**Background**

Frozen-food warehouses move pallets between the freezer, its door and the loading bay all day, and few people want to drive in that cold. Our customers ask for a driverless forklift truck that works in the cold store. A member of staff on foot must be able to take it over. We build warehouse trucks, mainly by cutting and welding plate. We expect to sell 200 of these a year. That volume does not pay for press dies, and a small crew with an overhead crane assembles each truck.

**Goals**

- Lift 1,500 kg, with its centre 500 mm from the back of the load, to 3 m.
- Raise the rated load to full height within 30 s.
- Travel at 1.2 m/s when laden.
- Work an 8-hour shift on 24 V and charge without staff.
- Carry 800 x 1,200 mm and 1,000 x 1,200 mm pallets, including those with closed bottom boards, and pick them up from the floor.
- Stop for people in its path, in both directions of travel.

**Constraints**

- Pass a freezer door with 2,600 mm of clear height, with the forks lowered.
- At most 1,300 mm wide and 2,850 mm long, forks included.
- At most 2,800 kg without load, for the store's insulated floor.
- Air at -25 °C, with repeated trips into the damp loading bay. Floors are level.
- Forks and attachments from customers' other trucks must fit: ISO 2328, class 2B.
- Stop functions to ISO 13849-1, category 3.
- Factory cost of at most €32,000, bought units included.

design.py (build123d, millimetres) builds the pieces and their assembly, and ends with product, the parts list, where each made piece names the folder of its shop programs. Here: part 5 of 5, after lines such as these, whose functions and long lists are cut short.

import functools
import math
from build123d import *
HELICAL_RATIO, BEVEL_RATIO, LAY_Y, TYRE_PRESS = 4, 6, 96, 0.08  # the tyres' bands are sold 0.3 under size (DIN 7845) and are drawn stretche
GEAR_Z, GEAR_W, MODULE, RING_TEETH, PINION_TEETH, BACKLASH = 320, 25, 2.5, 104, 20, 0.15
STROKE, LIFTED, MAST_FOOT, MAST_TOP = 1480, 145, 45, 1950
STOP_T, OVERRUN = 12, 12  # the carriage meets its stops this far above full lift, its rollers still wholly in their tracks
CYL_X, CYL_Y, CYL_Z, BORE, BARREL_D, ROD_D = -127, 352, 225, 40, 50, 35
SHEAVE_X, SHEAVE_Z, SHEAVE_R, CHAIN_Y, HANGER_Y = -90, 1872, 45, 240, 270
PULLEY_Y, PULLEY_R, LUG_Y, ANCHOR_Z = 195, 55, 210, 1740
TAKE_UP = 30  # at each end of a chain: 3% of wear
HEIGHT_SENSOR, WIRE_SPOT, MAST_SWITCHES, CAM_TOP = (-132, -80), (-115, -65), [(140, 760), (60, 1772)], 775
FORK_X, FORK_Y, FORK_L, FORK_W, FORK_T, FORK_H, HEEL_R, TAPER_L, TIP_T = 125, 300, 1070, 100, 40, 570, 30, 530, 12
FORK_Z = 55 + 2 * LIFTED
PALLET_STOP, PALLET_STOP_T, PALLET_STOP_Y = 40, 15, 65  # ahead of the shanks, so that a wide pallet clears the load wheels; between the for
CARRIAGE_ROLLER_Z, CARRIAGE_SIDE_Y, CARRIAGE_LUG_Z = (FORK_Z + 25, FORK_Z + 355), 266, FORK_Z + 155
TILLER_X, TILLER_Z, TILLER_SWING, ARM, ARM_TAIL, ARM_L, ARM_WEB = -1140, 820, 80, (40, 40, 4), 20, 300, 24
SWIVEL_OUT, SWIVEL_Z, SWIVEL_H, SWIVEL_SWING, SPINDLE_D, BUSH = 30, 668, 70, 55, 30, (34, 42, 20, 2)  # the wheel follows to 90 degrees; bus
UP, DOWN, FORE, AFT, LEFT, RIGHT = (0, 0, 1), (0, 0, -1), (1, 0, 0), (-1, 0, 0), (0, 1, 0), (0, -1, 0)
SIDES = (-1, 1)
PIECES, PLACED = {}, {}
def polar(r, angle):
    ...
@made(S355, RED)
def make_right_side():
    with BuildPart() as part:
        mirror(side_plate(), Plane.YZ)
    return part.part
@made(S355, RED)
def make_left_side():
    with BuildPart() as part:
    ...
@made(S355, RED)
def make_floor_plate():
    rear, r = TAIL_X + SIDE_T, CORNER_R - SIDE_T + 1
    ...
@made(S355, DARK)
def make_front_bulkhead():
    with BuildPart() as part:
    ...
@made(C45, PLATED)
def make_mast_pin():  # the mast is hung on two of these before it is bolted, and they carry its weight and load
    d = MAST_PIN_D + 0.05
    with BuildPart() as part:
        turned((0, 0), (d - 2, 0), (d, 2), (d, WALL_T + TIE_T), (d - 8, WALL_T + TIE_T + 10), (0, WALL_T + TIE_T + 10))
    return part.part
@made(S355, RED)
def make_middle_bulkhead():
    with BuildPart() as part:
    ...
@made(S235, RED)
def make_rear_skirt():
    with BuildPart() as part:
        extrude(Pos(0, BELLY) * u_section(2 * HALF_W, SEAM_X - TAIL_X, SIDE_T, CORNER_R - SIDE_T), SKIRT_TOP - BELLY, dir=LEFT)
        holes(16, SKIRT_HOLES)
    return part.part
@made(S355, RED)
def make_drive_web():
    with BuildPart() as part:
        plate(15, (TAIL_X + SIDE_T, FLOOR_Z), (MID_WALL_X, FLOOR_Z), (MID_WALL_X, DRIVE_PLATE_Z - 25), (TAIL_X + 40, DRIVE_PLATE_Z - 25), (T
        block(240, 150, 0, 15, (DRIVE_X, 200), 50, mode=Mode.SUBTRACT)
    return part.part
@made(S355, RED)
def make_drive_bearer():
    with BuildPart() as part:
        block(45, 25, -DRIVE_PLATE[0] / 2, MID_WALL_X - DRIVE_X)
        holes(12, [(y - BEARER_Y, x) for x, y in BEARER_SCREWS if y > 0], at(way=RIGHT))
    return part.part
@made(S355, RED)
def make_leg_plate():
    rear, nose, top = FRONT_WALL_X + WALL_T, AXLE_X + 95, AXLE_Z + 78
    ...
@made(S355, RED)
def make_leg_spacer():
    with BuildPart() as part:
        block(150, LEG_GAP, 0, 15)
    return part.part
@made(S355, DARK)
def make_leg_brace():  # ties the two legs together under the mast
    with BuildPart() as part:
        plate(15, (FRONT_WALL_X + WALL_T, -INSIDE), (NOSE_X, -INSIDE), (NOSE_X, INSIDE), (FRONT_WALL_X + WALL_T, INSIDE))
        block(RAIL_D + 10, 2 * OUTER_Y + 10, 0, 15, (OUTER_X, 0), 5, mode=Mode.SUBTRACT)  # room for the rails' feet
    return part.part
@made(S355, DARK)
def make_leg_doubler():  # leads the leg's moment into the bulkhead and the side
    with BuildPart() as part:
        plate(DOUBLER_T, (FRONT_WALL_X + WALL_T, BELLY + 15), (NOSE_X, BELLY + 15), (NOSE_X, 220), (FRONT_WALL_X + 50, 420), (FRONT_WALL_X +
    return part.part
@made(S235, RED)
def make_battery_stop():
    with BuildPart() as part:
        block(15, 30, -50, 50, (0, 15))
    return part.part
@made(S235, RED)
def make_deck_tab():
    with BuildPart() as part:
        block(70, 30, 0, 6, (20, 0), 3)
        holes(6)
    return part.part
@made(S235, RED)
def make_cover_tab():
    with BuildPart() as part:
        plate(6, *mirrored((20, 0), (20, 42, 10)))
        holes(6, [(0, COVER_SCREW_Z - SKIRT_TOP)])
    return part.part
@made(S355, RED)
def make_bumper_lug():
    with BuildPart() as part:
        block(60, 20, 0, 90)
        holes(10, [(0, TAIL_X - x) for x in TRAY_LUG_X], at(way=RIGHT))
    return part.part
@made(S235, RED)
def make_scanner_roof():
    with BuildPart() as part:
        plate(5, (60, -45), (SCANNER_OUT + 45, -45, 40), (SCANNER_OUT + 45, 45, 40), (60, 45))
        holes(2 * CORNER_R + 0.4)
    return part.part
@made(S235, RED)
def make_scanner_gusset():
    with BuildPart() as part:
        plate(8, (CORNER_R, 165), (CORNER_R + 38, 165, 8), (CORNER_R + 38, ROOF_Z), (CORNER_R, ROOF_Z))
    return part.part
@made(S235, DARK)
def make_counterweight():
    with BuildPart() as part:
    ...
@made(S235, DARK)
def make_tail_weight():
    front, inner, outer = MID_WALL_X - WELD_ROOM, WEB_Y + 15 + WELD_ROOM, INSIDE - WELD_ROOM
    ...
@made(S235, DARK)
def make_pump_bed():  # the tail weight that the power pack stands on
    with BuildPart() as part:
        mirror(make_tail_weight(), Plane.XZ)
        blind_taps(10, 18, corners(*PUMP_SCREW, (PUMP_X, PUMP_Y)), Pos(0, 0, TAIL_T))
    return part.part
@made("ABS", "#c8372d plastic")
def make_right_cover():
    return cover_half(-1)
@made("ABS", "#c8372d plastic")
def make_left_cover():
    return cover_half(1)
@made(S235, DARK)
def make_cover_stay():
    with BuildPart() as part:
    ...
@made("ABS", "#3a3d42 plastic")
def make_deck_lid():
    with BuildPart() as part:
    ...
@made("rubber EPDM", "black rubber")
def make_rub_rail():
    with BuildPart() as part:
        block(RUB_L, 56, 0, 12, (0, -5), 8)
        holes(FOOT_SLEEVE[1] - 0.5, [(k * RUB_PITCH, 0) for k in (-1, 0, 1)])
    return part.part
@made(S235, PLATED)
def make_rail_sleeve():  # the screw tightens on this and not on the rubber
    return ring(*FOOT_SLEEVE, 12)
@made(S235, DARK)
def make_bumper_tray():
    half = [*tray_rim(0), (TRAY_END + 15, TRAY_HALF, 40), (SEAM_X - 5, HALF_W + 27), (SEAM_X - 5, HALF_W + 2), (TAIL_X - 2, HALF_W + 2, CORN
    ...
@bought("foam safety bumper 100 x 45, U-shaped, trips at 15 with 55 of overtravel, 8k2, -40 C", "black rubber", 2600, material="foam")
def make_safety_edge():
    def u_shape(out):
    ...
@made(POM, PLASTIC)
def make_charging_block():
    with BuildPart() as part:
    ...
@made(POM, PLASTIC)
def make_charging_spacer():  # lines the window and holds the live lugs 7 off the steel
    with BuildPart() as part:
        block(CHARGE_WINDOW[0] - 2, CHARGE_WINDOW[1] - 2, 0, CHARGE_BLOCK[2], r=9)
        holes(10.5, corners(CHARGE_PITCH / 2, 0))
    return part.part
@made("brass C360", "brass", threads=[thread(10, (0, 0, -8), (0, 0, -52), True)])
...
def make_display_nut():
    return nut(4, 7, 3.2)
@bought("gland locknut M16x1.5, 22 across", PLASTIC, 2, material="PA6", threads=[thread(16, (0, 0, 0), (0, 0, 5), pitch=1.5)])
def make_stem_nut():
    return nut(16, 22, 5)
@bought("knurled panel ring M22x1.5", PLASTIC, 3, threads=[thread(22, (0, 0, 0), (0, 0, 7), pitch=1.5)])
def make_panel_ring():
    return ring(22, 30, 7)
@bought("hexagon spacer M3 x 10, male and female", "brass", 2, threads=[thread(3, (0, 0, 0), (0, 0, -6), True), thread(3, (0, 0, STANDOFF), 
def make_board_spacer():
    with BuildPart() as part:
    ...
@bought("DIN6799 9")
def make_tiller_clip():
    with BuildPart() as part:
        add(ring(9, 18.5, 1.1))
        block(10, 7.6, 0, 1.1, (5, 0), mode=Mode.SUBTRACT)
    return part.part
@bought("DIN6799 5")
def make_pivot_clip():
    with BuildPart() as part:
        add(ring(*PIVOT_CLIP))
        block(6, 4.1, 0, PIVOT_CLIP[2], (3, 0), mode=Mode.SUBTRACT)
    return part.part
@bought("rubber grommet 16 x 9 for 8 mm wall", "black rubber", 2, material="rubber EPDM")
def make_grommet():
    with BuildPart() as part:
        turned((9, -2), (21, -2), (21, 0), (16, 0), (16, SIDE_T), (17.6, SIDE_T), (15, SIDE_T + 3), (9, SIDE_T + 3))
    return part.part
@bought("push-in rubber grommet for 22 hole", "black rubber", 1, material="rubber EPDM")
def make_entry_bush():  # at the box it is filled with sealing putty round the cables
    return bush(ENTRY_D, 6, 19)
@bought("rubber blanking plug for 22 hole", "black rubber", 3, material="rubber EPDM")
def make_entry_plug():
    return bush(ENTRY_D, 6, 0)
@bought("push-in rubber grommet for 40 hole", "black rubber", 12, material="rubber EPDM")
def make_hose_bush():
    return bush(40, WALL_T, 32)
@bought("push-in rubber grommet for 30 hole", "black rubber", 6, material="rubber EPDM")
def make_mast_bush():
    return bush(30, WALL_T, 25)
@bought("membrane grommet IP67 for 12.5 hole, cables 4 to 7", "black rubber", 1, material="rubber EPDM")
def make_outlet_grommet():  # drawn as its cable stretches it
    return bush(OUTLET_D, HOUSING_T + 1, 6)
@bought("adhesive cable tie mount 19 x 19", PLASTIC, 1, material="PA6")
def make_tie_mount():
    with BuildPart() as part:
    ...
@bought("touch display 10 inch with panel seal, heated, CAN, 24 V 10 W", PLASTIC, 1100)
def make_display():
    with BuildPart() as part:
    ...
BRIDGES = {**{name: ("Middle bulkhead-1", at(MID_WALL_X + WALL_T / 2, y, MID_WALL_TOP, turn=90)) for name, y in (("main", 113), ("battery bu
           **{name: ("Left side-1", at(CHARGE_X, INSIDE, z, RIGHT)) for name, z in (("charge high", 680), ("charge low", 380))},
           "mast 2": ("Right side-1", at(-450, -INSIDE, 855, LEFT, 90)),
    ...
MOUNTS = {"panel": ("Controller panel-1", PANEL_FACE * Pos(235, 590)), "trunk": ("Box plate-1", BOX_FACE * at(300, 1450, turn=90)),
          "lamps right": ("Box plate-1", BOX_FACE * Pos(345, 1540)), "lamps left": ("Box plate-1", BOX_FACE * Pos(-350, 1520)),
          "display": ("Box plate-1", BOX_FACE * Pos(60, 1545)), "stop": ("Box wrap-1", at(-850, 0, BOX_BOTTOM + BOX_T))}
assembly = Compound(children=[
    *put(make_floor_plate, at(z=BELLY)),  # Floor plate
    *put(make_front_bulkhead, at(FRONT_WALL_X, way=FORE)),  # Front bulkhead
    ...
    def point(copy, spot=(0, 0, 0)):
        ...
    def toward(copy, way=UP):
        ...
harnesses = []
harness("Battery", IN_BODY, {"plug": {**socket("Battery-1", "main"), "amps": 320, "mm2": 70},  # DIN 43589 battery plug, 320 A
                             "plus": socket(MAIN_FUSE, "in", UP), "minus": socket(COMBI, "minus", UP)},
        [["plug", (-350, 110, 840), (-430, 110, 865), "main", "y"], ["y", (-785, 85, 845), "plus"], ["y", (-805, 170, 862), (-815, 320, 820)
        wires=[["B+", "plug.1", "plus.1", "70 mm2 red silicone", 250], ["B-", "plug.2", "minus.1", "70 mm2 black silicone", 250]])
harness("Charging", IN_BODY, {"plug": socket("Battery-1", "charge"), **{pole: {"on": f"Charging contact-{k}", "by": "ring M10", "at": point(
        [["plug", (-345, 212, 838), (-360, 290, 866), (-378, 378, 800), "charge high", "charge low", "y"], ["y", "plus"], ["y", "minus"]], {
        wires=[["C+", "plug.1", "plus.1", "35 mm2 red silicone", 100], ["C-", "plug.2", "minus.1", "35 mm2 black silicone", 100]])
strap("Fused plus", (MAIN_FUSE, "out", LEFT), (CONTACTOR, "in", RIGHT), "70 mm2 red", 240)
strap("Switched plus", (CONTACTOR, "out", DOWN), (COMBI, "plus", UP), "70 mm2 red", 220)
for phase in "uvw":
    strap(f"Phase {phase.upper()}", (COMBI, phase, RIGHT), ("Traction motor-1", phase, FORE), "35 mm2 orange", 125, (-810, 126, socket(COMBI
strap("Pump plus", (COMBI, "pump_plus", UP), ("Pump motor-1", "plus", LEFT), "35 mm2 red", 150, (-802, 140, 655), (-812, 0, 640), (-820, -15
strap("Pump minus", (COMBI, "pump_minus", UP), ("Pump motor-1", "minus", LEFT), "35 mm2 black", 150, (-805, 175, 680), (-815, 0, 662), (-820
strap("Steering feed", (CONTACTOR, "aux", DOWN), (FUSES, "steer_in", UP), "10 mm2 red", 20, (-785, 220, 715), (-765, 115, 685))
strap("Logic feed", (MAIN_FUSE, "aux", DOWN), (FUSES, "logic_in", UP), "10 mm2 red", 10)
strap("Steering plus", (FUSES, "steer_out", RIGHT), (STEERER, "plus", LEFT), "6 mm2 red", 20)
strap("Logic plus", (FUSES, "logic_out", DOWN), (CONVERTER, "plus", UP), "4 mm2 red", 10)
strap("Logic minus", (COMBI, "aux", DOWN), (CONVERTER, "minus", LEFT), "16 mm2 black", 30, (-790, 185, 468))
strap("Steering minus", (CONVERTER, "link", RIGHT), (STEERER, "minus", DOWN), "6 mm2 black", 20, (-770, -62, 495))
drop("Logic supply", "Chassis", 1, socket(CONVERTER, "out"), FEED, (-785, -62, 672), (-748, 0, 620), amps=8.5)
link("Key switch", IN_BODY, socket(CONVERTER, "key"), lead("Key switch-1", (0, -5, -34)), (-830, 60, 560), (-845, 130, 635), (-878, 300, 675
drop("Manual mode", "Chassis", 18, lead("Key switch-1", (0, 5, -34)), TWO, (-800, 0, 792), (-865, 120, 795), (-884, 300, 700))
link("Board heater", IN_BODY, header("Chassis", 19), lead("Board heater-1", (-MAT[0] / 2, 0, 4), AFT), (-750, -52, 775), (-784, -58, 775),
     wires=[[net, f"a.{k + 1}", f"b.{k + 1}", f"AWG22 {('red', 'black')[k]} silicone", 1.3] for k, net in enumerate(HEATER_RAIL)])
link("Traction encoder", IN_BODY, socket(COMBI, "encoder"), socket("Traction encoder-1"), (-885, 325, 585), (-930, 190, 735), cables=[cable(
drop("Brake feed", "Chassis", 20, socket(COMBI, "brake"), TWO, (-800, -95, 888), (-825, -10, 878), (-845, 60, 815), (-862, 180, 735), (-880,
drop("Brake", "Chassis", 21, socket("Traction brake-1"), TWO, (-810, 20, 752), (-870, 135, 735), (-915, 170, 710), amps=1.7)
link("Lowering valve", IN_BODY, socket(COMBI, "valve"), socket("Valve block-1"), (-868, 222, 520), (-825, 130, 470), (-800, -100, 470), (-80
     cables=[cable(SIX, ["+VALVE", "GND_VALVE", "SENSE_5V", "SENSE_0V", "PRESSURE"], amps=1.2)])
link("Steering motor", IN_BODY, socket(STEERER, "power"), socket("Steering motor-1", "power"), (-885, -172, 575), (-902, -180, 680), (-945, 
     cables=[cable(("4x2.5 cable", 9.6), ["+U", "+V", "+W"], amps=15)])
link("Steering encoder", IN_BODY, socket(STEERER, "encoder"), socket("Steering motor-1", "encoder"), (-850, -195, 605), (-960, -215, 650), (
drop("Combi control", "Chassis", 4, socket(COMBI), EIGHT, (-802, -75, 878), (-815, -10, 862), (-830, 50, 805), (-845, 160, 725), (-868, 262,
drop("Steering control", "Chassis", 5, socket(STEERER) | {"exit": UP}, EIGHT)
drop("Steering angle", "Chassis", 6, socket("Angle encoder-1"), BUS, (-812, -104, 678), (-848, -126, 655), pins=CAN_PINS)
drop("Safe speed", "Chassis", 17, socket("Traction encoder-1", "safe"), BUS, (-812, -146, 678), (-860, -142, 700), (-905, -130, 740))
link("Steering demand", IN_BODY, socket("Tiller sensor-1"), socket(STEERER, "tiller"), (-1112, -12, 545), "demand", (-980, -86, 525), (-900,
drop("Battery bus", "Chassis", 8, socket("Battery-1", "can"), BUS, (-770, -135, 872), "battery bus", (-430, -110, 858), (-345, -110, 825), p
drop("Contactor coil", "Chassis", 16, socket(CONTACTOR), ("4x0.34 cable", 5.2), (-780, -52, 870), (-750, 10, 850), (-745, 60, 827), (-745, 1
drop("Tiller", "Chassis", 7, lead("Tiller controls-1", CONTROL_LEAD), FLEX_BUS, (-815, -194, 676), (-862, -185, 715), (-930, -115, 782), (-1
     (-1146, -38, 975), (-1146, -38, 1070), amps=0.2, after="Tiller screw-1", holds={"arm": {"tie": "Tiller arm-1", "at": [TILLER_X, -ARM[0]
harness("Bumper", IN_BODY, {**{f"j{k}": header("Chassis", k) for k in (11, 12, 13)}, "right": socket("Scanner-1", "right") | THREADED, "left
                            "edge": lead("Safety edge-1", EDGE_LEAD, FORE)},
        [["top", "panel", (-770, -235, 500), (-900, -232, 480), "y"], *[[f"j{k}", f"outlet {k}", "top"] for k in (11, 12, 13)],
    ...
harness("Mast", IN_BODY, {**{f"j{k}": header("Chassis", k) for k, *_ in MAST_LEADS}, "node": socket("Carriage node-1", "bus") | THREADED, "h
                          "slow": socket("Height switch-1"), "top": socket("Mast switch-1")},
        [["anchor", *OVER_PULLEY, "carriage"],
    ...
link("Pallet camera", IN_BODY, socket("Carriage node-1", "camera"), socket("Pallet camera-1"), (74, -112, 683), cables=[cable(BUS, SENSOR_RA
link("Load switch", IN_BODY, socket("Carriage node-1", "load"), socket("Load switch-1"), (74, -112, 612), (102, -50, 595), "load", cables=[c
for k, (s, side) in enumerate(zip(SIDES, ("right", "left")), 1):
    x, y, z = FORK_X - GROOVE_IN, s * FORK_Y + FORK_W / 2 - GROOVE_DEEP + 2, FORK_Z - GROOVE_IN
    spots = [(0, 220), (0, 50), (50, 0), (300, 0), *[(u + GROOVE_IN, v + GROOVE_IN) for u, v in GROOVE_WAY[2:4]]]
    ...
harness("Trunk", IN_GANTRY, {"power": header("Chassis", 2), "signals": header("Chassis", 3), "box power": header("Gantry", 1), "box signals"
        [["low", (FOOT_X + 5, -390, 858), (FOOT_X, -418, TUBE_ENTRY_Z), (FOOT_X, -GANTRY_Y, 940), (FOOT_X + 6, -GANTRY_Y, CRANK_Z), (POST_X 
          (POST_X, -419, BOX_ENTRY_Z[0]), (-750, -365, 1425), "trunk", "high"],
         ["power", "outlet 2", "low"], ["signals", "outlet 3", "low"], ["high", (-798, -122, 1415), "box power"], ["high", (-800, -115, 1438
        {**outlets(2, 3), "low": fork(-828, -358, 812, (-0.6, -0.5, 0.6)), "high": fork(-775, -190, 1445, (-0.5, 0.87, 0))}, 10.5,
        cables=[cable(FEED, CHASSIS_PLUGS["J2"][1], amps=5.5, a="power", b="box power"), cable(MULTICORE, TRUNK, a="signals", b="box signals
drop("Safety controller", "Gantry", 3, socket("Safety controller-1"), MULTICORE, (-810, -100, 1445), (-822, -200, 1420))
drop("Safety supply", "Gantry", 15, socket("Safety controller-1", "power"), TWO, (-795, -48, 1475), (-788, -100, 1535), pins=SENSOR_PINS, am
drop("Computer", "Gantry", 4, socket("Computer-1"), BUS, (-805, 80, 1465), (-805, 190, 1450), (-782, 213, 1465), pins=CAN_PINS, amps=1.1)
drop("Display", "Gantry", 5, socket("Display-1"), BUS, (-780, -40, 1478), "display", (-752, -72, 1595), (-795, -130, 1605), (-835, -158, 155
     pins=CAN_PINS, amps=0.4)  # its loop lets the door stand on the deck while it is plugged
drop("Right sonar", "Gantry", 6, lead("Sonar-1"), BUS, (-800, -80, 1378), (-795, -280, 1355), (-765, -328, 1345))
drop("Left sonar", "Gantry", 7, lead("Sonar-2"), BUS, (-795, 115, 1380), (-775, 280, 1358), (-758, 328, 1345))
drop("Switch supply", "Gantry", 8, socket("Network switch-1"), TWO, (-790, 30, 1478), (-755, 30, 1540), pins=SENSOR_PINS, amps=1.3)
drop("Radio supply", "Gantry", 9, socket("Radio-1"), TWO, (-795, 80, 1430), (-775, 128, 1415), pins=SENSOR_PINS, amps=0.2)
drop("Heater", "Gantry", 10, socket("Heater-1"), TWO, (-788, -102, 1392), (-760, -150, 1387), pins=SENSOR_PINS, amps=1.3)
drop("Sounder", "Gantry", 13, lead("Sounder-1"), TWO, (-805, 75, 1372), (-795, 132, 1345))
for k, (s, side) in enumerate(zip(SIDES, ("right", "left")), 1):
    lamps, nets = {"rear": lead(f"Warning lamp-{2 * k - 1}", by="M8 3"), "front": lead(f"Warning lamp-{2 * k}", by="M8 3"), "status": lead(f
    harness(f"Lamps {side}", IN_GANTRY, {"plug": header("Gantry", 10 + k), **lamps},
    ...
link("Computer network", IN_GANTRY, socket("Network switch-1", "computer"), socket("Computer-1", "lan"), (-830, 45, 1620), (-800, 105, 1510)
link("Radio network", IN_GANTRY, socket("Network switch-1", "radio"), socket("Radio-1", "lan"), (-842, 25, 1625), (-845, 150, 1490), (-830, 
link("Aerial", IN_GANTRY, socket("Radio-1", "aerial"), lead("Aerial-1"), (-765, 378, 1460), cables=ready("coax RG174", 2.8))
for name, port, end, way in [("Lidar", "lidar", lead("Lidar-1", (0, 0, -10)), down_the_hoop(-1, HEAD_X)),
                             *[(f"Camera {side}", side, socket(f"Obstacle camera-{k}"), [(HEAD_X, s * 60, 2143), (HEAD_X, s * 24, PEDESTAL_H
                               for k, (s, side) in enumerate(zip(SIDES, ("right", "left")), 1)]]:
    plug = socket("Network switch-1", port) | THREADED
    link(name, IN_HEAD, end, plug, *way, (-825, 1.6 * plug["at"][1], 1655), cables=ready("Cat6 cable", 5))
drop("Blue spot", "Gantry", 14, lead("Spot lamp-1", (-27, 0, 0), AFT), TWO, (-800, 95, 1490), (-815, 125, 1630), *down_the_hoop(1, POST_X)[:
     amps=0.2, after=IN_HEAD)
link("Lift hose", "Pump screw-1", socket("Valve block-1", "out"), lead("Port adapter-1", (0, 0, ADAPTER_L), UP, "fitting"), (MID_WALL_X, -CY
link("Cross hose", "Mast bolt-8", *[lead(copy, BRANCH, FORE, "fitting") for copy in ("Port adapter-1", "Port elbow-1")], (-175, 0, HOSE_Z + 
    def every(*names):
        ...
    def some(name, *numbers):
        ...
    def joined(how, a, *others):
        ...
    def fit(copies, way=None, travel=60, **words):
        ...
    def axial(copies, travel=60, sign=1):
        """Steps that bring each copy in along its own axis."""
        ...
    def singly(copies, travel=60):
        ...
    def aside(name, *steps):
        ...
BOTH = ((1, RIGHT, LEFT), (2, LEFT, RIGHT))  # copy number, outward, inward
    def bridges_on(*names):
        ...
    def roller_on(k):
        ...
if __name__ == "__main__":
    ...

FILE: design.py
    # Welds are MAG fillets, or butt welds at the skirt, hoop, hood and mast lips; the middle bulkhead is welded from behind only, so that the weights lie flat on it.
    # Every screw, stud and nut in metal, and the pistons and glands, take threadlocker.
    joins = [*joined("weld", "Floor plate-1", *every("Front bulkhead", "Middle bulkhead", "Right side", "Left side", "Rear skirt", "Drive web", "Battery stop")),
             *joined("weld", "Rear skirt-1", *every("Right side", "Left side", "Drive web", "Cover tab", "Bumper lug", "Scanner roof", "Scanner gusset")),
             *[[copy, f"Tie bridge-{k + 1}", "weld"] for k, (copy, _) in enumerate(BRIDGES.values())], *[[f"Tie mount-{k + 1}", copy, "glue"] for k, (copy, _) in enumerate(MOUNTS.values())],
             *joined("weld", "Leg brace-1", *every("Front bulkhead", "Right side", "Left side")), ["Safety edge-1", "Bumper tray-1", "glue"], ["Lifting eye-1", "Top tie-1", "weld"],
             ["Guard rail-1", "Front bulkhead-1", "weld"], *joined("press", "Front bulkhead-1", *every("Mast pin")), ["Switch cam-1", "Inner tie-1", "weld"],
             ["Board heater-1", "Heater plate-1", "glue"], ["Housing pad-1", "Board housing-1", "glue"], ["Lid liner-1", "Housing lid-1", "glue"], *joined("press", "Board housing-1", *every("Outlet grommet", "Lid insert")),
             ["Cable keeper-1", "Chain keeper-2", "weld"], ["Spring arm-1", "Carriage side-2", "weld"], *joined("linked", "Cable spring-1", "Spring arm-1", "Cable grip-1"),
             *joined("weld", "Carriage plate-1", *every("Carriage bar", "Upper bar")), ["Hoop bar-1", "Head seat-1", "weld"], [*every("Head hood"), "weld"],
             *joined("weld", "Pedestal-1", "Pedestal foot-1", "Lidar platform-1", "Lamp visor-1", "Visor arm-1"), *joined("weld", "Visor post-1", "Visor arm-1", "Lamp visor-1"),
             *joined("weld", "Box wrap-1", *every("Box end", "Box frame", "Box boss")), *joined("weld", "Box frame-1", *every("Box end")),
             *joined("weld", "Tiller post-1", *every("Tiller foot", "Cover stay")), *joined("weld", "Tiller base-1", *every("Tiller ear", "Tiller spindle")),
             *joined("press", "Swivel housing-1", *every("Swivel bush")),
             *joined("snap", "Lower dowel-1", *some("Pivot clip", 1, 2)), *joined("snap", "Upper dowel-1", *some("Pivot clip", 3, 4)), ["Tiller clip-1", "Tiller pin-1", "snap"],
             ["Drive band-1", "Drive rim-1", "press"], *[join for k in range(1, 9) for join in joined("press", f"Roller stub-{k}", f"Roller inner-{k}", f"Wear pad-{k}")]]
    for k, side, rail in ((1, "Right side-1", "Right channel-1"), (2, "Left side-1", "Left channel-1")):
        joins += [*joined("weld", side, "Front bulkhead-1", "Middle bulkhead-1", f"Leg plate-{k}", f"Deck tab-{k}"), *joined("weld", f"Leg doubler-{k}", side, "Front bulkhead-1", "Leg brace-1"),
                  *joined("weld", f"Drive web-{k}", "Middle bulkhead-1", f"Drive bearer-{k}"), [f"Drive bearer-{k}", "Middle bulkhead-1", "weld"],
                  *[join for leg in some("Leg plate", k, k + 2) for join in joined("weld", leg, "Front bulkhead-1", *some("Leg spacer", k, k + 2))],
                  *joined("press", f"Wheel hub-{k}", f"Load band-{k}", *some("Wheel bearing outer", 2 * k - 1, 2 * k)),
                  *joined("weld", f"Outer channel-{k}", f"Top cheek-{k}", *some("Mast cheek", k, k + 2)), *joined("weld", f"Mast cheek-{k}", "Lower tie-1", "Cylinder shelf-1"),
                  [f"Mast cheek-{k + 2}", "Middle tie-1", "weld"], *joined("weld", "Top tie-1", f"Top cheek-{k}", f"Anchor lug-{k}"), [f"Roller block-{k}", f"Roller stub-{k}", "weld"],
                  *[join for dowel in some("Block dowel", 2 * k - 1, 2 * k) for join in joined("press", dowel, f"Top cheek-{k}", f"Roller block-{k}")],
                  *joined("weld", f"Cylinder barrel-{k}", f"Cylinder base-{k}", f"Cylinder collar-{k}"),
                  *joined("weld", rail, f"Front lip-{k}", f"Rear lip-{k}", "Inner tie-1", "Crown-1", f"Roller stub-{k + 2}", f"Carriage stop-{k}"), [f"Chain keeper-{k}", "Crown-1", "weld"],
                  *joined("weld", f"Sheave hanger-{k}", "Crown-1", rail, f"Sheave pin-{k}"), [f"Sheave circlip-{k}", f"Sheave-{k}", "snap"],
                  [f"Sheave pin-{k}", f"Sheave bearing inner-{k}", "press"], [f"Sheave-{k}", f"Sheave bearing outer-{k}", "press"], [f"Hood cowl-{k}", f"Head hood-{3 - k}", "weld"],
                  *joined("weld", f"Carriage side-{k}", *every("Carriage bar", "Upper bar"), f"Carriage lug-{k}", *some("Roller stub", k + 4, k + 6)),
                  *joined("weld", f"Fork-{k}", f"Upper hook-{k}", f"Lower hook-{k}"), *joined("weld", f"Pallet stop-{k}", "Stop base-1", "Stop web-1"), *joined("weld", f"Hoop knee-{k}", f"Hoop stub-{k}", "Hoop bar-1")]
    BUSHED = [*some("Box end", 1, 2, 1), "Right side-1", "Pedestal-1", "Pedestal-1", "Box end-2", "Left side-1", "Middle bulkhead-1", "Front bulkhead-1"]
    joins += [["Cylinder shelf-1", "Lower tie-1", "weld"], *[[a, b, "press"] for a, b in zip(every("Entry bush", "Entry plug", "Hose bush", "Mast bush"), BUSHED)],
              *[[sleeve, f"Rub rail-{k // 3 + 1}", "press"] for k, sleeve in enumerate(every("Rail sleeve"))]]

    PANEL_UNITS, BOX_UNITS = len(unit_screws(ON_PANEL)), len(BOARD_SCREWS)
    order = [fit("Floor plate-1"), fit("Front bulkhead-1", FORE), fit("Middle bulkhead-1", UP), fit(every("Drive web"), AFT), fit(every("Drive bearer"), UP),
             fit("Right side-1", RIGHT, 200), aside("left side", fit("Left side-1"), *bridges_on("Left side")), fit("@left side", LEFT, 200), fit("Rear skirt-1", AFT, 300), fit(every("Deck tab", "Cover tab"), UP), fit(every("Bumper lug", "Scanner gusset"), AFT),
             fit(every("Scanner roof"), UP), fit("Leg brace-1", DOWN), fit(every("Leg doubler"), FORE, 150),
             fit(every("Battery stop"), UP, 900), fit(some("Leg plate", 1, 2), FORE), fit(every("Leg spacer"), FORE, 400), fit(some("Leg plate", 3, 4), FORE),
             *bridges_on("Middle bulkhead", "Front bulkhead", "Right side", "Drive web", "Drive bearer"), fit(every("Guard rail", "Mast pin"), FORE)]
    for k, out, back in BOTH:
        rings = [[f"Wheel bearing {r}-{j}" for r in ("inner", "outer")] for j in (2 * k - 1, 2 * k)]
        order += [aside(f"load wheel {k}", fit(f"Wheel hub-{k}"), fit([f"Load tyre-{k}", f"Load band-{k}"], out, 130), fit(rings[0], back), fit(f"Bearing spacer-{k}", out, 120), fit(rings[1], out)),
                  fit(f"@load wheel {k}", FORE, 220), fit(some("Wheel shim", 2 * k - 1, 2 * k), UP, 130), fit(f"Wheel axle-{k}", out, 170), fit(f"End washer-{k}", back), *axial(f"Axle screw-{k}")]

    for k, out, back in BOTH:
        order += [aside(f"gland {k}", fit(f"Cylinder gland-{k}"), fit([f"Gland ring-{k}", *some("Rod seal", 2 * k - 1, 2 * k)], DOWN, 70)),
                  aside(f"rod {k}", fit(f"Piston-{k}"), fit(f"Guide ring-{k}", UP), fit(f"Piston seal-{k}", DOWN, 30), fit(f"Piston rod-{k}", UP)),
                  aside(f"cylinder {k}", fit(f"Cylinder barrel-{k}"), fit(f"Cylinder collar-{k}", UP), fit(f"Cylinder base-{k}", DOWN),
                        fit(f"@rod {k}", UP, 1500), fit(f"@gland {k}", UP, 260), *axial(f"Breather-{k}", 20)),
                  aside(f"top roller {k}", fit(f"Roller block-{k}"), *axial(f"Roller stub-{k}"), *roller_on(k)),
                  aside(f"sheave {k}", fit(f"Sheave-{k}"), fit([f"Sheave bearing inner-{k}", f"Sheave bearing outer-{k}"], out), fit(f"Sheave circlip-{k}", out)),
                  aside(f"fork {k}", fit(f"Fork-{k}"), fit([f"Upper hook-{k}", f"Lower hook-{k}"], AFT), *axial(f"Tip sensor-{k}"), *axial(some("Pod screw", 2 * k - 1, 2 * k)))]
    order += [aside("inner mast", fit("Inner tie-1"), fit(every("Right channel", "Left channel"), FORE), fit("Crown-1", AFT), fit(every("Switch cam", "Carriage stop", "Chain keeper"), UP), fit("Cable keeper-1", RIGHT),
                    *[fit([f"Front lip-{k}", f"Rear lip-{k}", f"Roller stub-{k + 2}"], out) for k, out, _ in BOTH], fit(every("Sheave hanger"), DOWN), *axial(every("Sheave pin"), 120),
                    *roller_on(3), *roller_on(4), *[fit(f"@sheave {k}", back, 120) for k, _, back in BOTH], *axial("Pulley stud-1", 120), fit("Cable pulley-1", RIGHT),
                    *axial(some("End washer", 3, 4)), *axial(some("Axle screw", 3, 4))),
              aside("pallet stops", fit("Stop base-1"), fit(every("Pallet stop"), FORE), fit("Stop web-1", DOWN, 80), *bridges_on("Stop base")),
              aside("carriage", fit("Carriage plate-1"), fit(every("Carriage bar", "Upper bar"), AFT), fit(every("Carriage side"), AFT), fit(every("Carriage lug"), AFT, 130), fit("Spring arm-1", RIGHT),
                    fit("@pallet stops", FORE), *axial(every("Stop screw")), *bridges_on("Carriage bar"),
                    *axial(some("Roller stub", 5, 6, 7, 8)), *[step for k in range(5, 9) for step in roller_on(k)],
                    *axial(every("Carriage node", "Pallet camera", "Load switch")), *axial(every("Sensor screw")[6:12]),
                    fit(some("Anchor locknut", 3, 4), UP), fit(some("Chain anchor", 3, 4), UP, 140), *axial(some("Anchor nut", 3, 4), 110),
                    fit("Cable spring-1", in_place="opened"), fit("Cable grip-1", in_place="threaded")),
              aside("mast", fit("Lower tie-1"), fit("Cylinder shelf-1", FORE), fit(some("Mast cheek", 1, 2), FORE), fit(every("Outer channel"), FORE, 120),
                    *[fit([f"Mast cheek-{k + 2}", f"Top cheek-{k}"], out) for k, out, _ in BOTH], fit(every("Middle tie", "Top tie"), AFT), fit(every("Anchor lug", "Lifting eye"), UP),
                    *bridges_on("Anchor lug", "Top tie", "Middle tie"), *axial(every("Height switch", "Mast switch", "Height encoder")), *axial(every("Sensor screw")[:6]),
                    fit(some("Anchor locknut", 1, 2), UP), fit(some("Chain anchor", 1, 2), UP, 140), *axial(some("Anchor nut", 1, 2), 110),
                    fit("@cylinder 1", UP, 1750), fit("@cylinder 2", UP, 1750), *[fit(stay, toward(stay, RIGHT)) for stay in every("Cylinder stay")], *axial(every("Stay screw")),
                    *axial(every("Port adapter", "Port elbow"), 30),
                    fit("@inner mast", UP, 1800), *axial(every("Rod bolt")), fit("@top roller 1", UP, 260), fit("@top roller 2", UP, 260), *axial(every("Block dowel")), *axial(every("Block screw", "Cheek screw")), fit("@carriage", DOWN, 850),
                    *singly(every("Wire arm", "Wire eye"), 30)),
              fit("@mast", FORE, 400), *axial(every("Mast bolt")[:4]), *[fit(bolt, path=[[-100, 0, 0], [0, -point(bolt)[1] / 2, 300]]) for bolt in every("Mast bolt")[4:]]]
    order += [*[fit(slab, UP, 900) for slab in every("Counterweight")], *axial(every("Weight bolt"), 200), *axial(every("Grommet"), 30, -1),
              *[fit(slab, path=[[0, 0, 240], [-500, 0, 0]]) for slab in every("Tail weight", "Pump bed")], *axial(every("Bed bolt"), 230), *axial(every("Tail rod"), 450), *axial(every("Tail nut")),
              *singly(["Mast bush-1", "Entry bush-4", "Entry plug-2"], 80),
              aside("charging plates", fit("Charging block-1"), *axial(every("Charging contact", "Charging spacer")), *singly(every("Contact nut"))), fit("@charging plates", LEFT), *axial(every("Cover washer")[10:]), *axial(every("Charging screw")),
              aside("housing", fit("Board housing-1"), fit("Housing pad-1", FORE), *axial(every("Lid insert", "Outlet grommet"), 30)),
              aside("panel", fit("Controller panel-1"), fit([*every(*ON_PANEL)[:-1], "Tie mount-1"], AFT), fit("@housing", AFT), *axial(every("Unit screw")[:PANEL_UNITS], 110),
                    *singly(["Heater plate-1", "Board heater-1"], 100), *axial(every("Heater screw") + every("Board spacer")[:BOX_UNITS], 100), fit("Chassis board-1", AFT, 100), *axial(every("Board screw")[:BOX_UNITS], 100)),
              fit("@panel", path=[[0, 0, 40], [-500, 0, 0]]), *axial(every("Panel screw")), *singly(["Hose bush-1", "Key switch-1", "Panel ring-5"], 40),
              fit(every("Oil tank", "Valve block", "Pump motor"), path=[[0, 0, 40], [-400, 0, 0]]), fit(every("Pump screw"), path=[[0, 0, 400], [-50, 0, 0], [0, 0, 160], [-450, 0, 0]]),
              aside("drive wheel", fit("Drive rim-1"), fit(every("Drive tyre", "Drive band"), RIGHT, 90)),
              aside("gearbox", fit(every("Gearbox housing", "Gearbox input", "Gearbox layshaft", "Gearbox output")), fit("@drive wheel", RIGHT, 170), *axial(every("Wheel screw")), fit("Ring gear-1", UP, 100),
                    fit(every("Slewing inner", "Slewing outer"), UP, 80), *axial(every("Gear screw"), 90)),
              aside("drive", fit("Drive plate-1"), fit("@gearbox", DOWN), *axial(every("Slewing screw")),
                    fit(every("Traction motor", "Traction rotor", "Traction brake", "Traction encoder"), UP, 90), *axial(every("Motor screw")),
                    fit(every("Steering motor", "Steering shaft"), UP, 120), fit(every("Angle encoder", "Encoder shaft"), UP, 120), *axial(every("Flange screw")),
                    fit(every("Steering pinion", "Encoder pinion"), DOWN, 40), fit(every("Pinion washer"), DOWN, 30), *axial(every("Pinion screw"), 30)),
              fit("@drive", path=[[0, 0, 30], [-80, 0, 0], [0, 0, 900]]), *axial(every("Bearer screw")),
              aside("tiller post", fit("Tiller foot-1"), fit("Tiller post-1", UP), fit(every("Cover stay"), AFT), *bridges_on("Tiller post"), *axial("Tiller sensor-1"), *axial(every("Sensor screw")[12:])),
              fit("@tiller post", AFT, 150), *axial(every("Post screw")),
              fit("Battery-1", UP, 900), *axial(every("Battery screw")), fit("Mesh guard-1", AFT), *axial(every("Clip spacer"), 30, -1), *axial(every("Mesh clip")), *axial(every("Clip screw")),
              *[fit(f"@fork {k}", out, 200) for k, out, _ in BOTH], *axial(every("Fork latch", "End stop screw")),
              aside("bumper", fit("Bumper tray-1"), fit("Safety edge-1", AFT, 380), fit(every("Scanner"), UP), *axial(every("Scanner screw"))),
              fit("@bumper", AFT, 400), *axial(every("Tray screw", "Rub rail")), *axial(every("Rail sleeve"), 30, -1), *axial(every("Rail screw")),
              aside("box", fit("Box wrap-1"), fit(every("Box boss"), AFT), fit(every("Box end"), AFT, 200), fit("Box frame-1", AFT),
                    *axial(every("Warning lamp", "Aerial", "Sonar", "Sounder")),
                    *[fit(nut, path=[toward(nut, (0, 0, 90)), [0, -point(nut)[1] / 2, 0], [-200, 0, 0]]) for nut in every("Stem nut")],
                    *axial(every("Status lamp")), *[fit([f"Stop collar-{k}", f"Stop button-{k}"], out) for k, out, _ in BOTH], *axial(every("Panel ring")[:4], 35),
                    *singly([*some("Entry bush", 1, 2, 3), "Entry plug-1"], 150),
                    fit("Box plate-1", AFT, 200), *axial(every("Plate screw")), fit(every(*IN_BOX) + every("Tie mount")[1:-1], AFT, 200), *axial(every("Tie mount")[-1]),
                    *axial(every("Unit screw")[PANEL_UNITS:]), *axial(every("Board spacer")[BOX_UNITS:]), fit("Gantry board-1", AFT, 200), *axial(every("Board screw")[BOX_UNITS:])),
              fit("Right leg-1", RIGHT), fit("Left leg-1", LEFT), *axial(every("Foot sleeve", "Box sleeve"), 40, -1), *axial(every("Foot screw")), fit("@box", AFT, 200), *axial(every("Box screw")),
              aside("hoop", fit("Hoop bar-1"), fit("Head seat-1", UP), *[fit(f"Hoop knee-{k}", out) for k, out, _ in BOTH], fit(every("Hoop stub"), DOWN),
                    fit(every("Hoop splice"), DOWN), *axial(every("Splice screw")[4:])),
              fit("@hoop", UP), *axial(every("Splice screw")[:4]),
              aside("hood", fit("Head hood-1"), fit("Head hood-2", AFT), fit("Hood cowl-1", AFT), fit("Hood cowl-2", FORE)),
              aside("head", fit("Pedestal foot-1"), fit("Pedestal-1", UP), fit("Visor arm-1", AFT), fit("Visor post-1", UP), fit("Lamp visor-1", UP), *axial(some("Entry bush", 5, 6)),
                    fit("Lidar platform-1", UP), fit(every("Lidar", "Lidar window"), UP), *axial(every("Lidar screw"), 25),
                    fit("@hood", UP, 200), *[fit(f"Obstacle camera-{k}", out, 130) for k, out, _ in BOTH], fit("Spot lamp-1", DOWN, 80), *axial(every("Hood screw", "Lamp screw"), 20)),
              fit("@head", UP), *axial(every("Head screw")),
              fit("Box gasket-1", AFT), fit(every("Door spacer"), AFT),
              aside("door", fit("Box door-1"), fit("Display-1", AFT), *axial(every("Display screw", "Display nut"))), fit("@door", AFT), *axial(every("Door screw")),
              fit("Deck lid-1", path=[[-10, 0, 6], [0, 0, 226], toward("Deck lid-1", (-1000, 0, 0))]), *singly(every("Cover washer")[6:10] + every("Cover screw")[6:], 30),  # in service it comes out over the folded tiller
              aside("swivel", fit("Swivel housing-1"), *axial(every("Swivel bush"))),
              aside("tiller", fit("Tiller base-1"), fit("Tiller spindle-1", DOWN), fit(every("Tiller ear"), UP),
                    fit("@swivel", DOWN, 90), fit("Wave washer-1", DOWN), *singly(every("Swivel washer", "Magnet screw")), fit(every("Gas spring rod", "Gas spring tube"), AFT), fit("Lower dowel-1", RIGHT), fit(some("Pivot clip", 1, 2), AFT, 25),
                    fit("Tiller arm-1", UP, 200), *axial("Tiller pin-1", 60, -1), fit("Tiller clip-1", AFT, 20), fit("Upper dowel-1", RIGHT), fit(some("Pivot clip", 3, 4), AFT, 25),
                    fit("Tiller shell-1", UP, 200), fit("Tiller grip-1", UP, 100), *axial(every("Grip screw", "Tiller controls")), *axial(every("Control screw"))),
              fit("@tiller", AFT, 100), *axial(every("Tiller screw")),
              aside("housing lid", fit("Housing lid-1"), fit("Lid liner-1", FORE)), *[fit(copies, path=[[-15, 0, 0], [0, -20, 65], [-500, 0, 0]]) for copies in ("@housing lid", every("Lid screw"))],
              fit("Right cover-1", RIGHT, 450), fit("Left cover-1", LEFT, 450), *singly(every("Cover washer")[:6] + every("Cover screw")[:6], 30)]

    # Rollers: name, the body that carries the stub, number of the bearing
    IDLERS = [(f"{side} {name}", body, 2 * j + k + 1) for j, (name, body) in enumerate(
        [("top roller", "chassis"), ("foot roller", "inner mast"), ("lower roller", "carriage"), ("upper roller", "carriage")]) for k, side in enumerate(("right", "left"))]
    SHEAVES = ((1, "right sheave"), (2, "left sheave"))
    bodies = {
        "chassis": ["Floor plate-1"],
        "steering": every("Slewing inner", "Ring gear", "Gear screw", "Gearbox housing"),
        "drive wheel": every("Gearbox output", "Drive rim", "Drive band", "Drive tyre", "Wheel screw"),
        "rotor": every("Traction rotor", "Gearbox input"), "layshaft": every("Gearbox layshaft"),
        "steering pinion": ["Steering shaft-1", "Steering pinion-1", "Pinion washer-1", "Pinion screw-1"],
        "encoder pinion": ["Encoder shaft-1", "Encoder pinion-1", "Pinion washer-2", "Pinion screw-2"],
        **{name: [f"Wheel hub-{k}", f"Load band-{k}", f"Load tyre-{k}", *some("Wheel bearing outer", 2 * k - 1, 2 * k)] for k, name in ((1, "right wheel"), (2, "left wheel"))},
        "inner mast": every("Right channel", "Left channel", "Front lip", "Rear lip", "Inner tie", "Switch cam", "Carriage stop", "Crown", "Chain keeper", "Cable keeper", "Sheave hanger", "Sheave pin", "Sheave bearing inner",
                            "Pulley stud", "Piston", "Piston seal", "Guide ring", "Piston rod", "Rod bolt")
        + [copy for name in ("Roller stub", "Wear pad", "Roller inner", "End washer", "Axle screw") for copy in some(name, 3, 4)],
        "carriage": every("Carriage plate", "Carriage bar", "Upper bar", "Carriage side", "Carriage lug", "Carriage node", "Pallet camera", "Load switch", "Wire arm", "Wire eye", "End stop screw",
                          "Pallet stop", "Stop web", "Stop base", "Stop screw", "Spring arm", "Cable spring", "Cable grip", "Fork", "Upper hook", "Lower hook", "Fork latch", "Tip sensor", "Pod screw")
        + [copy for name in ("Roller stub", "Wear pad", "Roller inner") for copy in some(name, 5, 6, 7, 8)] + every("Sensor screw")[6:12]
        + [copy for name in ("Chain anchor", "Anchor nut", "Anchor locknut") for copy in some(name, 3, 4)]
        + [f"Tie bridge-{k + 1}" for k, (copy, _) in enumerate(BRIDGES.values()) if copy.startswith(("Carriage", "Stop base"))],
        **{name: [f"Roller outer-{k}"] for name, _, k in IDLERS}, **{name: [f"Sheave bearing outer-{k}", f"Sheave-{k}", f"Sheave circlip-{k}"] for k, name in SHEAVES},
        "cable pulley": ["Cable pulley-1"],
        "tiller swivel": every("Tiller spindle", "Wave washer", "Swivel washer", "Magnet screw", "Tiller base", "Tiller ear", "Tiller pin", "Tiller clip", "Lower dowel") + some("Pivot clip", 1, 2),
        "tiller": every("Tiller arm", "Upper dowel", "Tiller shell", "Tiller grip", "Grip screw", "Tiller controls", "Control screw") + some("Pivot clip", 3, 4),
        "spring rod": ["Gas spring rod-1"], "spring tube": ["Gas spring tube-1"]}

    def hinge(name, base, copy, moves=None, axis=None, **words):
        return {"name": name, "type": "hinge", "on": base, "moves": moves or name, "at": point(copy), "axis": list(axis or toward(copy)), **words}

    def slide(name, base, moves, copy, travel, **words):
        return {"name": name, "type": "slide", "on": base, "moves": moves, "at": point(copy), "axis": toward(copy), "range": travel, **words}

    def leaf_chain(y):
        z = SHEAVE_Z + LIFTED
        over = [["inner mast", [SHEAVE_X - u, y, z + v], [v / SHEAVE_R, 0, u / SHEAVE_R]] for u, v in (polar(SHEAVE_R, a) for a in range(0, 181, 30))]
        return {"d": CHAIN_D, "finish": "steel", "through": [["chassis", [SHEAVE_X - SHEAVE_R, y, ANCHOR_Z + TAKE_UP + ANCHOR_EYE], UP], *over,
                                                              ["carriage", [SHEAVE_X + SHEAVE_R, y, CARRIAGE_LUG_Z + TAKE_UP + ANCHOR_EYE], DOWN]]}

    LIFT_RANGE, LOAD_CENTRE = [-LIFTED, STROKE - LIFTED], [FORK_X + PALLET_STOP + 500, 0, FORK_Z]

    product = {
        "name": "Driverless cold-store counterbalanced stacker", "yearly": 200, "pieces": PIECES, "bodies": bodies, "joins": joins, "order": order,
        "joints": [hinge("steer", "chassis", "Slewing inner-1", "steering", range=[-90, 90]),
                   hinge("traction", "steering", "Drive rim-1", "drive wheel"), hinge("layshaft", "steering", "Gearbox layshaft-1"), hinge("rotor", "chassis", "Traction rotor-1"),
                   hinge("steering pinion", "chassis", "Steering shaft-1"), hinge("encoder pinion", "chassis", "Encoder shaft-1"),
                   hinge("right wheel", "chassis", "Wheel hub-1", axis=LEFT), hinge("left wheel", "chassis", "Wheel hub-2", axis=LEFT),
                   slide("lift", "chassis", "inner mast", "Piston rod-1", LIFT_RANGE), slide("carriage", "inner mast", "carriage", "Right channel-1", [LIFT_RANGE[0], LIFT_RANGE[1] + OVERRUN]),
                   *[hinge(name, body, f"Roller outer-{k}", axis=LEFT) for name, body, k in IDLERS],
                   *[hinge(name, "inner mast", f"Sheave-{k}", axis=LEFT) for k, name in SHEAVES], hinge("cable pulley", "inner mast", "Cable pulley-1"),
                   hinge("tiller swivel", "chassis", "Tiller spindle-1", range=[-SWIVEL_SWING, SWIVEL_SWING], holds_by=["Wave washer-1", "Swivel bush-2"]),
                   hinge("tiller", "tiller swivel", "Tiller pin-1", range=[0, TILLER_SWING], holds_by="hand"),  # let go, the gas spring stands it up
                   hinge("spring rod", "tiller swivel", "Lower dowel-1", range=[-1, 90]), slide("spring stroke", "spring rod", "spring tube", "Gas spring rod-1", [-35, 0])],
        "loops": [{"between": ["spring tube", "tiller"], "at": point("Upper dowel-1"), "axis": RIGHT}],
        "stops": [{"joint": "lift", "at": LIFT_RANGE[0], "between": ["Piston-1", "Cylinder base-1"]}, {"joint": "lift", "at": LIFT_RANGE[1], "between": ["Piston-1", "Cylinder gland-1"]},
                  {"joint": "carriage", "at": LIFT_RANGE[1] + OVERRUN, "between": ["Carriage side-1", "Carriage stop-1"]},
                  *[{"joint": "tiller swivel", "at": s * SWIVEL_SWING, "between": ["Tiller base-1", "Tiller post-1"]} for s in SIDES],
                  *[{"joint": "tiller", "at": angle, "between": ["Tiller arm-1", "Tiller ear-1"]} for angle in (0, TILLER_SWING)]],
        "couples": [*[{"follows": name.lower(), "drive": "steer", "ratio": -RING_TEETH / PINION_TEETH, "between": [f"{name}-1", "Ring gear-1"]} for name in ("Steering pinion", "Encoder pinion")],
                    {"follows": "layshaft", "drive": "traction", "ratio": BEVEL_RATIO, "between": ["Gearbox layshaft-1", "Gearbox output-1"], "unit": True},
                    {"follows": "rotor", "drive": "layshaft", "ratio": -HELICAL_RATIO, "between": ["Gearbox input-1", "Gearbox layshaft-1"], "unit": True},
                    {"follows": "carriage", "drive": "lift", "ratio": 1, "cable": True},
                    *[{"follows": name, "drive": "carriage" if body == "carriage" else "lift", "between": [f"Roller outer-{k}", track], "friction": True}
                      for (name, body, k), track in zip(IDLERS, every("Rear lip", "Outer channel") + 2 * every("Right channel", "Left channel"))]],
        # 2.5 kW at 2900 rpm is 8.2 Nm; 400 W at 3000 rpm is 1.27 Nm; two 40 bores at 17 MPa, where the pressure sensor stops the pump, and at the 18 MPa relief (2.9 kW).
        # Rated load takes 13.7 MPa at rest, where the same sensor weighs it, and up to 16 when lifted in cold oil
        "drives": [{"joint": "traction", "by": ["Traction motor-1", "Traction rotor-1"], "rated": 180, "peak": 450, "speed": 725, "brake": True, "with": "steer"},
                   {"joint": "steer", "by": ["Steering motor-1", "Steering shaft-1"], "rated": 280, "peak": 560, "speed": 60},
                   {"joint": "lift", "by": ["Cylinder base-1", "Piston-1"], "rated": 42700, "peak": 45200, "speed": 55, "brake": True}],  # both cylinders; the brake is the check valve
        "tools": [{"on": "Fork-1", "at": LOAD_CENTRE, "payload_kg": 1500}],
        "carries": [{"on": every("Fork"), "newtons": 14700}],
        "rolls": {"along": FORE, "wheels": [["traction", "Drive tyre-1"], ["right wheel", "Load tyre-1"], ["left wheel", "Load tyre-2"]], "driven_by": "traction"},
        # Rails: B+, 24 V 250 A from the battery through the 250 A fuse and the contactor to the combi controller (traction U V W 125 A, pump 150 A, together held to 220 A from the battery; brake,
        # lowering valve, pressure sensor, traction encoder) and, through 30 A, to the steering controller (motor 15 A, encoder, tiller sensor). VIN, 8.5 A from the converter (15 A fuse; the key turns
        # it on) to the chassis board. +24S, 3 A: scanners, tiller, angle, speed and height encoders, height and mast switches, battery bus, carriage node (pallet camera, load switch, fork tips).
        # +24C, 3 A: both controllers' key inputs, which precharge them, and the stop relays' contacts. +24V, 7.5 A, by the trunk to the gantry board. +24P, 4 A: computer and network switch (PoE to
        # lidar and cameras). +24H, 2 A and 3 A: the heaters of the housing and the box. +24L, 3 A: safety controller, display, radio, sonars, and the lamps and sounder on the ULN2803.
        # Stop buttons, scanners, bumper and the height switch's LOW_A and LOW_B go to the safety controller, which picks the scanners' fields by speed, wheel angle and the key's manual position.
        # Every stop has two channels (ISO 13849 category 3): STOP_A holds K2 and K4, STOP_B holds K3 and K5. K2 feeds ENABLE_A and K3 ENABLE_B, the two safe-torque-off inputs of each drive; K4 and K5
        # lie in series in the spring brake's feed. Either channel alone takes the torque away and closes the brake. At each stop CHECK, through these four relays' break contacts, must rise, and SEEN_A
        # and SEEN_B, the enables as read back, must fall. If not, and at an emergency stop, MAIN drops K1 and the contactor, which FEEDBACK reads back on a loop of its own; K1 closes after the precharge.
        # Forks first, by hand, or without both LOW signals, the safety controller stops the truck above 0.3 m/s, taken at the bumper's fastest corner.
        # Lowering stops when the valve is open and the carriage's height stands still.
        "cables": [*[leaf_chain(s * CHAIN_Y + k * CHAIN_D / 2) for s in SIDES for k in SIDES],
                   {"d": 1, "finish": "steel", "through": [["chassis", [*WIRE_SPOT, CYL_Z + 100], UP], ["carriage", [*WIRE_SPOT, WIRE_ARM_Z - 6], UP]]}],
        "harnesses": harnesses,
        "show": [{"move": {"lift": -120}, "seconds": 0.8}, {"move": {"traction": 450}, "seconds": 1.2}, {"move": {"lift": LIFT_RANGE[1]}, "seconds": 2}, {"move": {"lift": 0}, "seconds": 1.5},
                 {"move": {"traction": 0}, "seconds": 1.2}, {"move": {"steer": 90, "tiller swivel": SWIVEL_SWING, "tiller": 50}, "seconds": 0.8}, {"move": {"steer": 0, "tiller swivel": 0, "tiller": 0}, "seconds": 0.8}],
        "spec": {"grams": 2500000, "size": [2580, 1180, 2340], "volts": 24, "watts": 5900, "run_hours": 8, "hot": {"Heater-1": 60, "Board heater-1": 50, "Scanner-1": 15, "Scanner-2": 15}},
    }
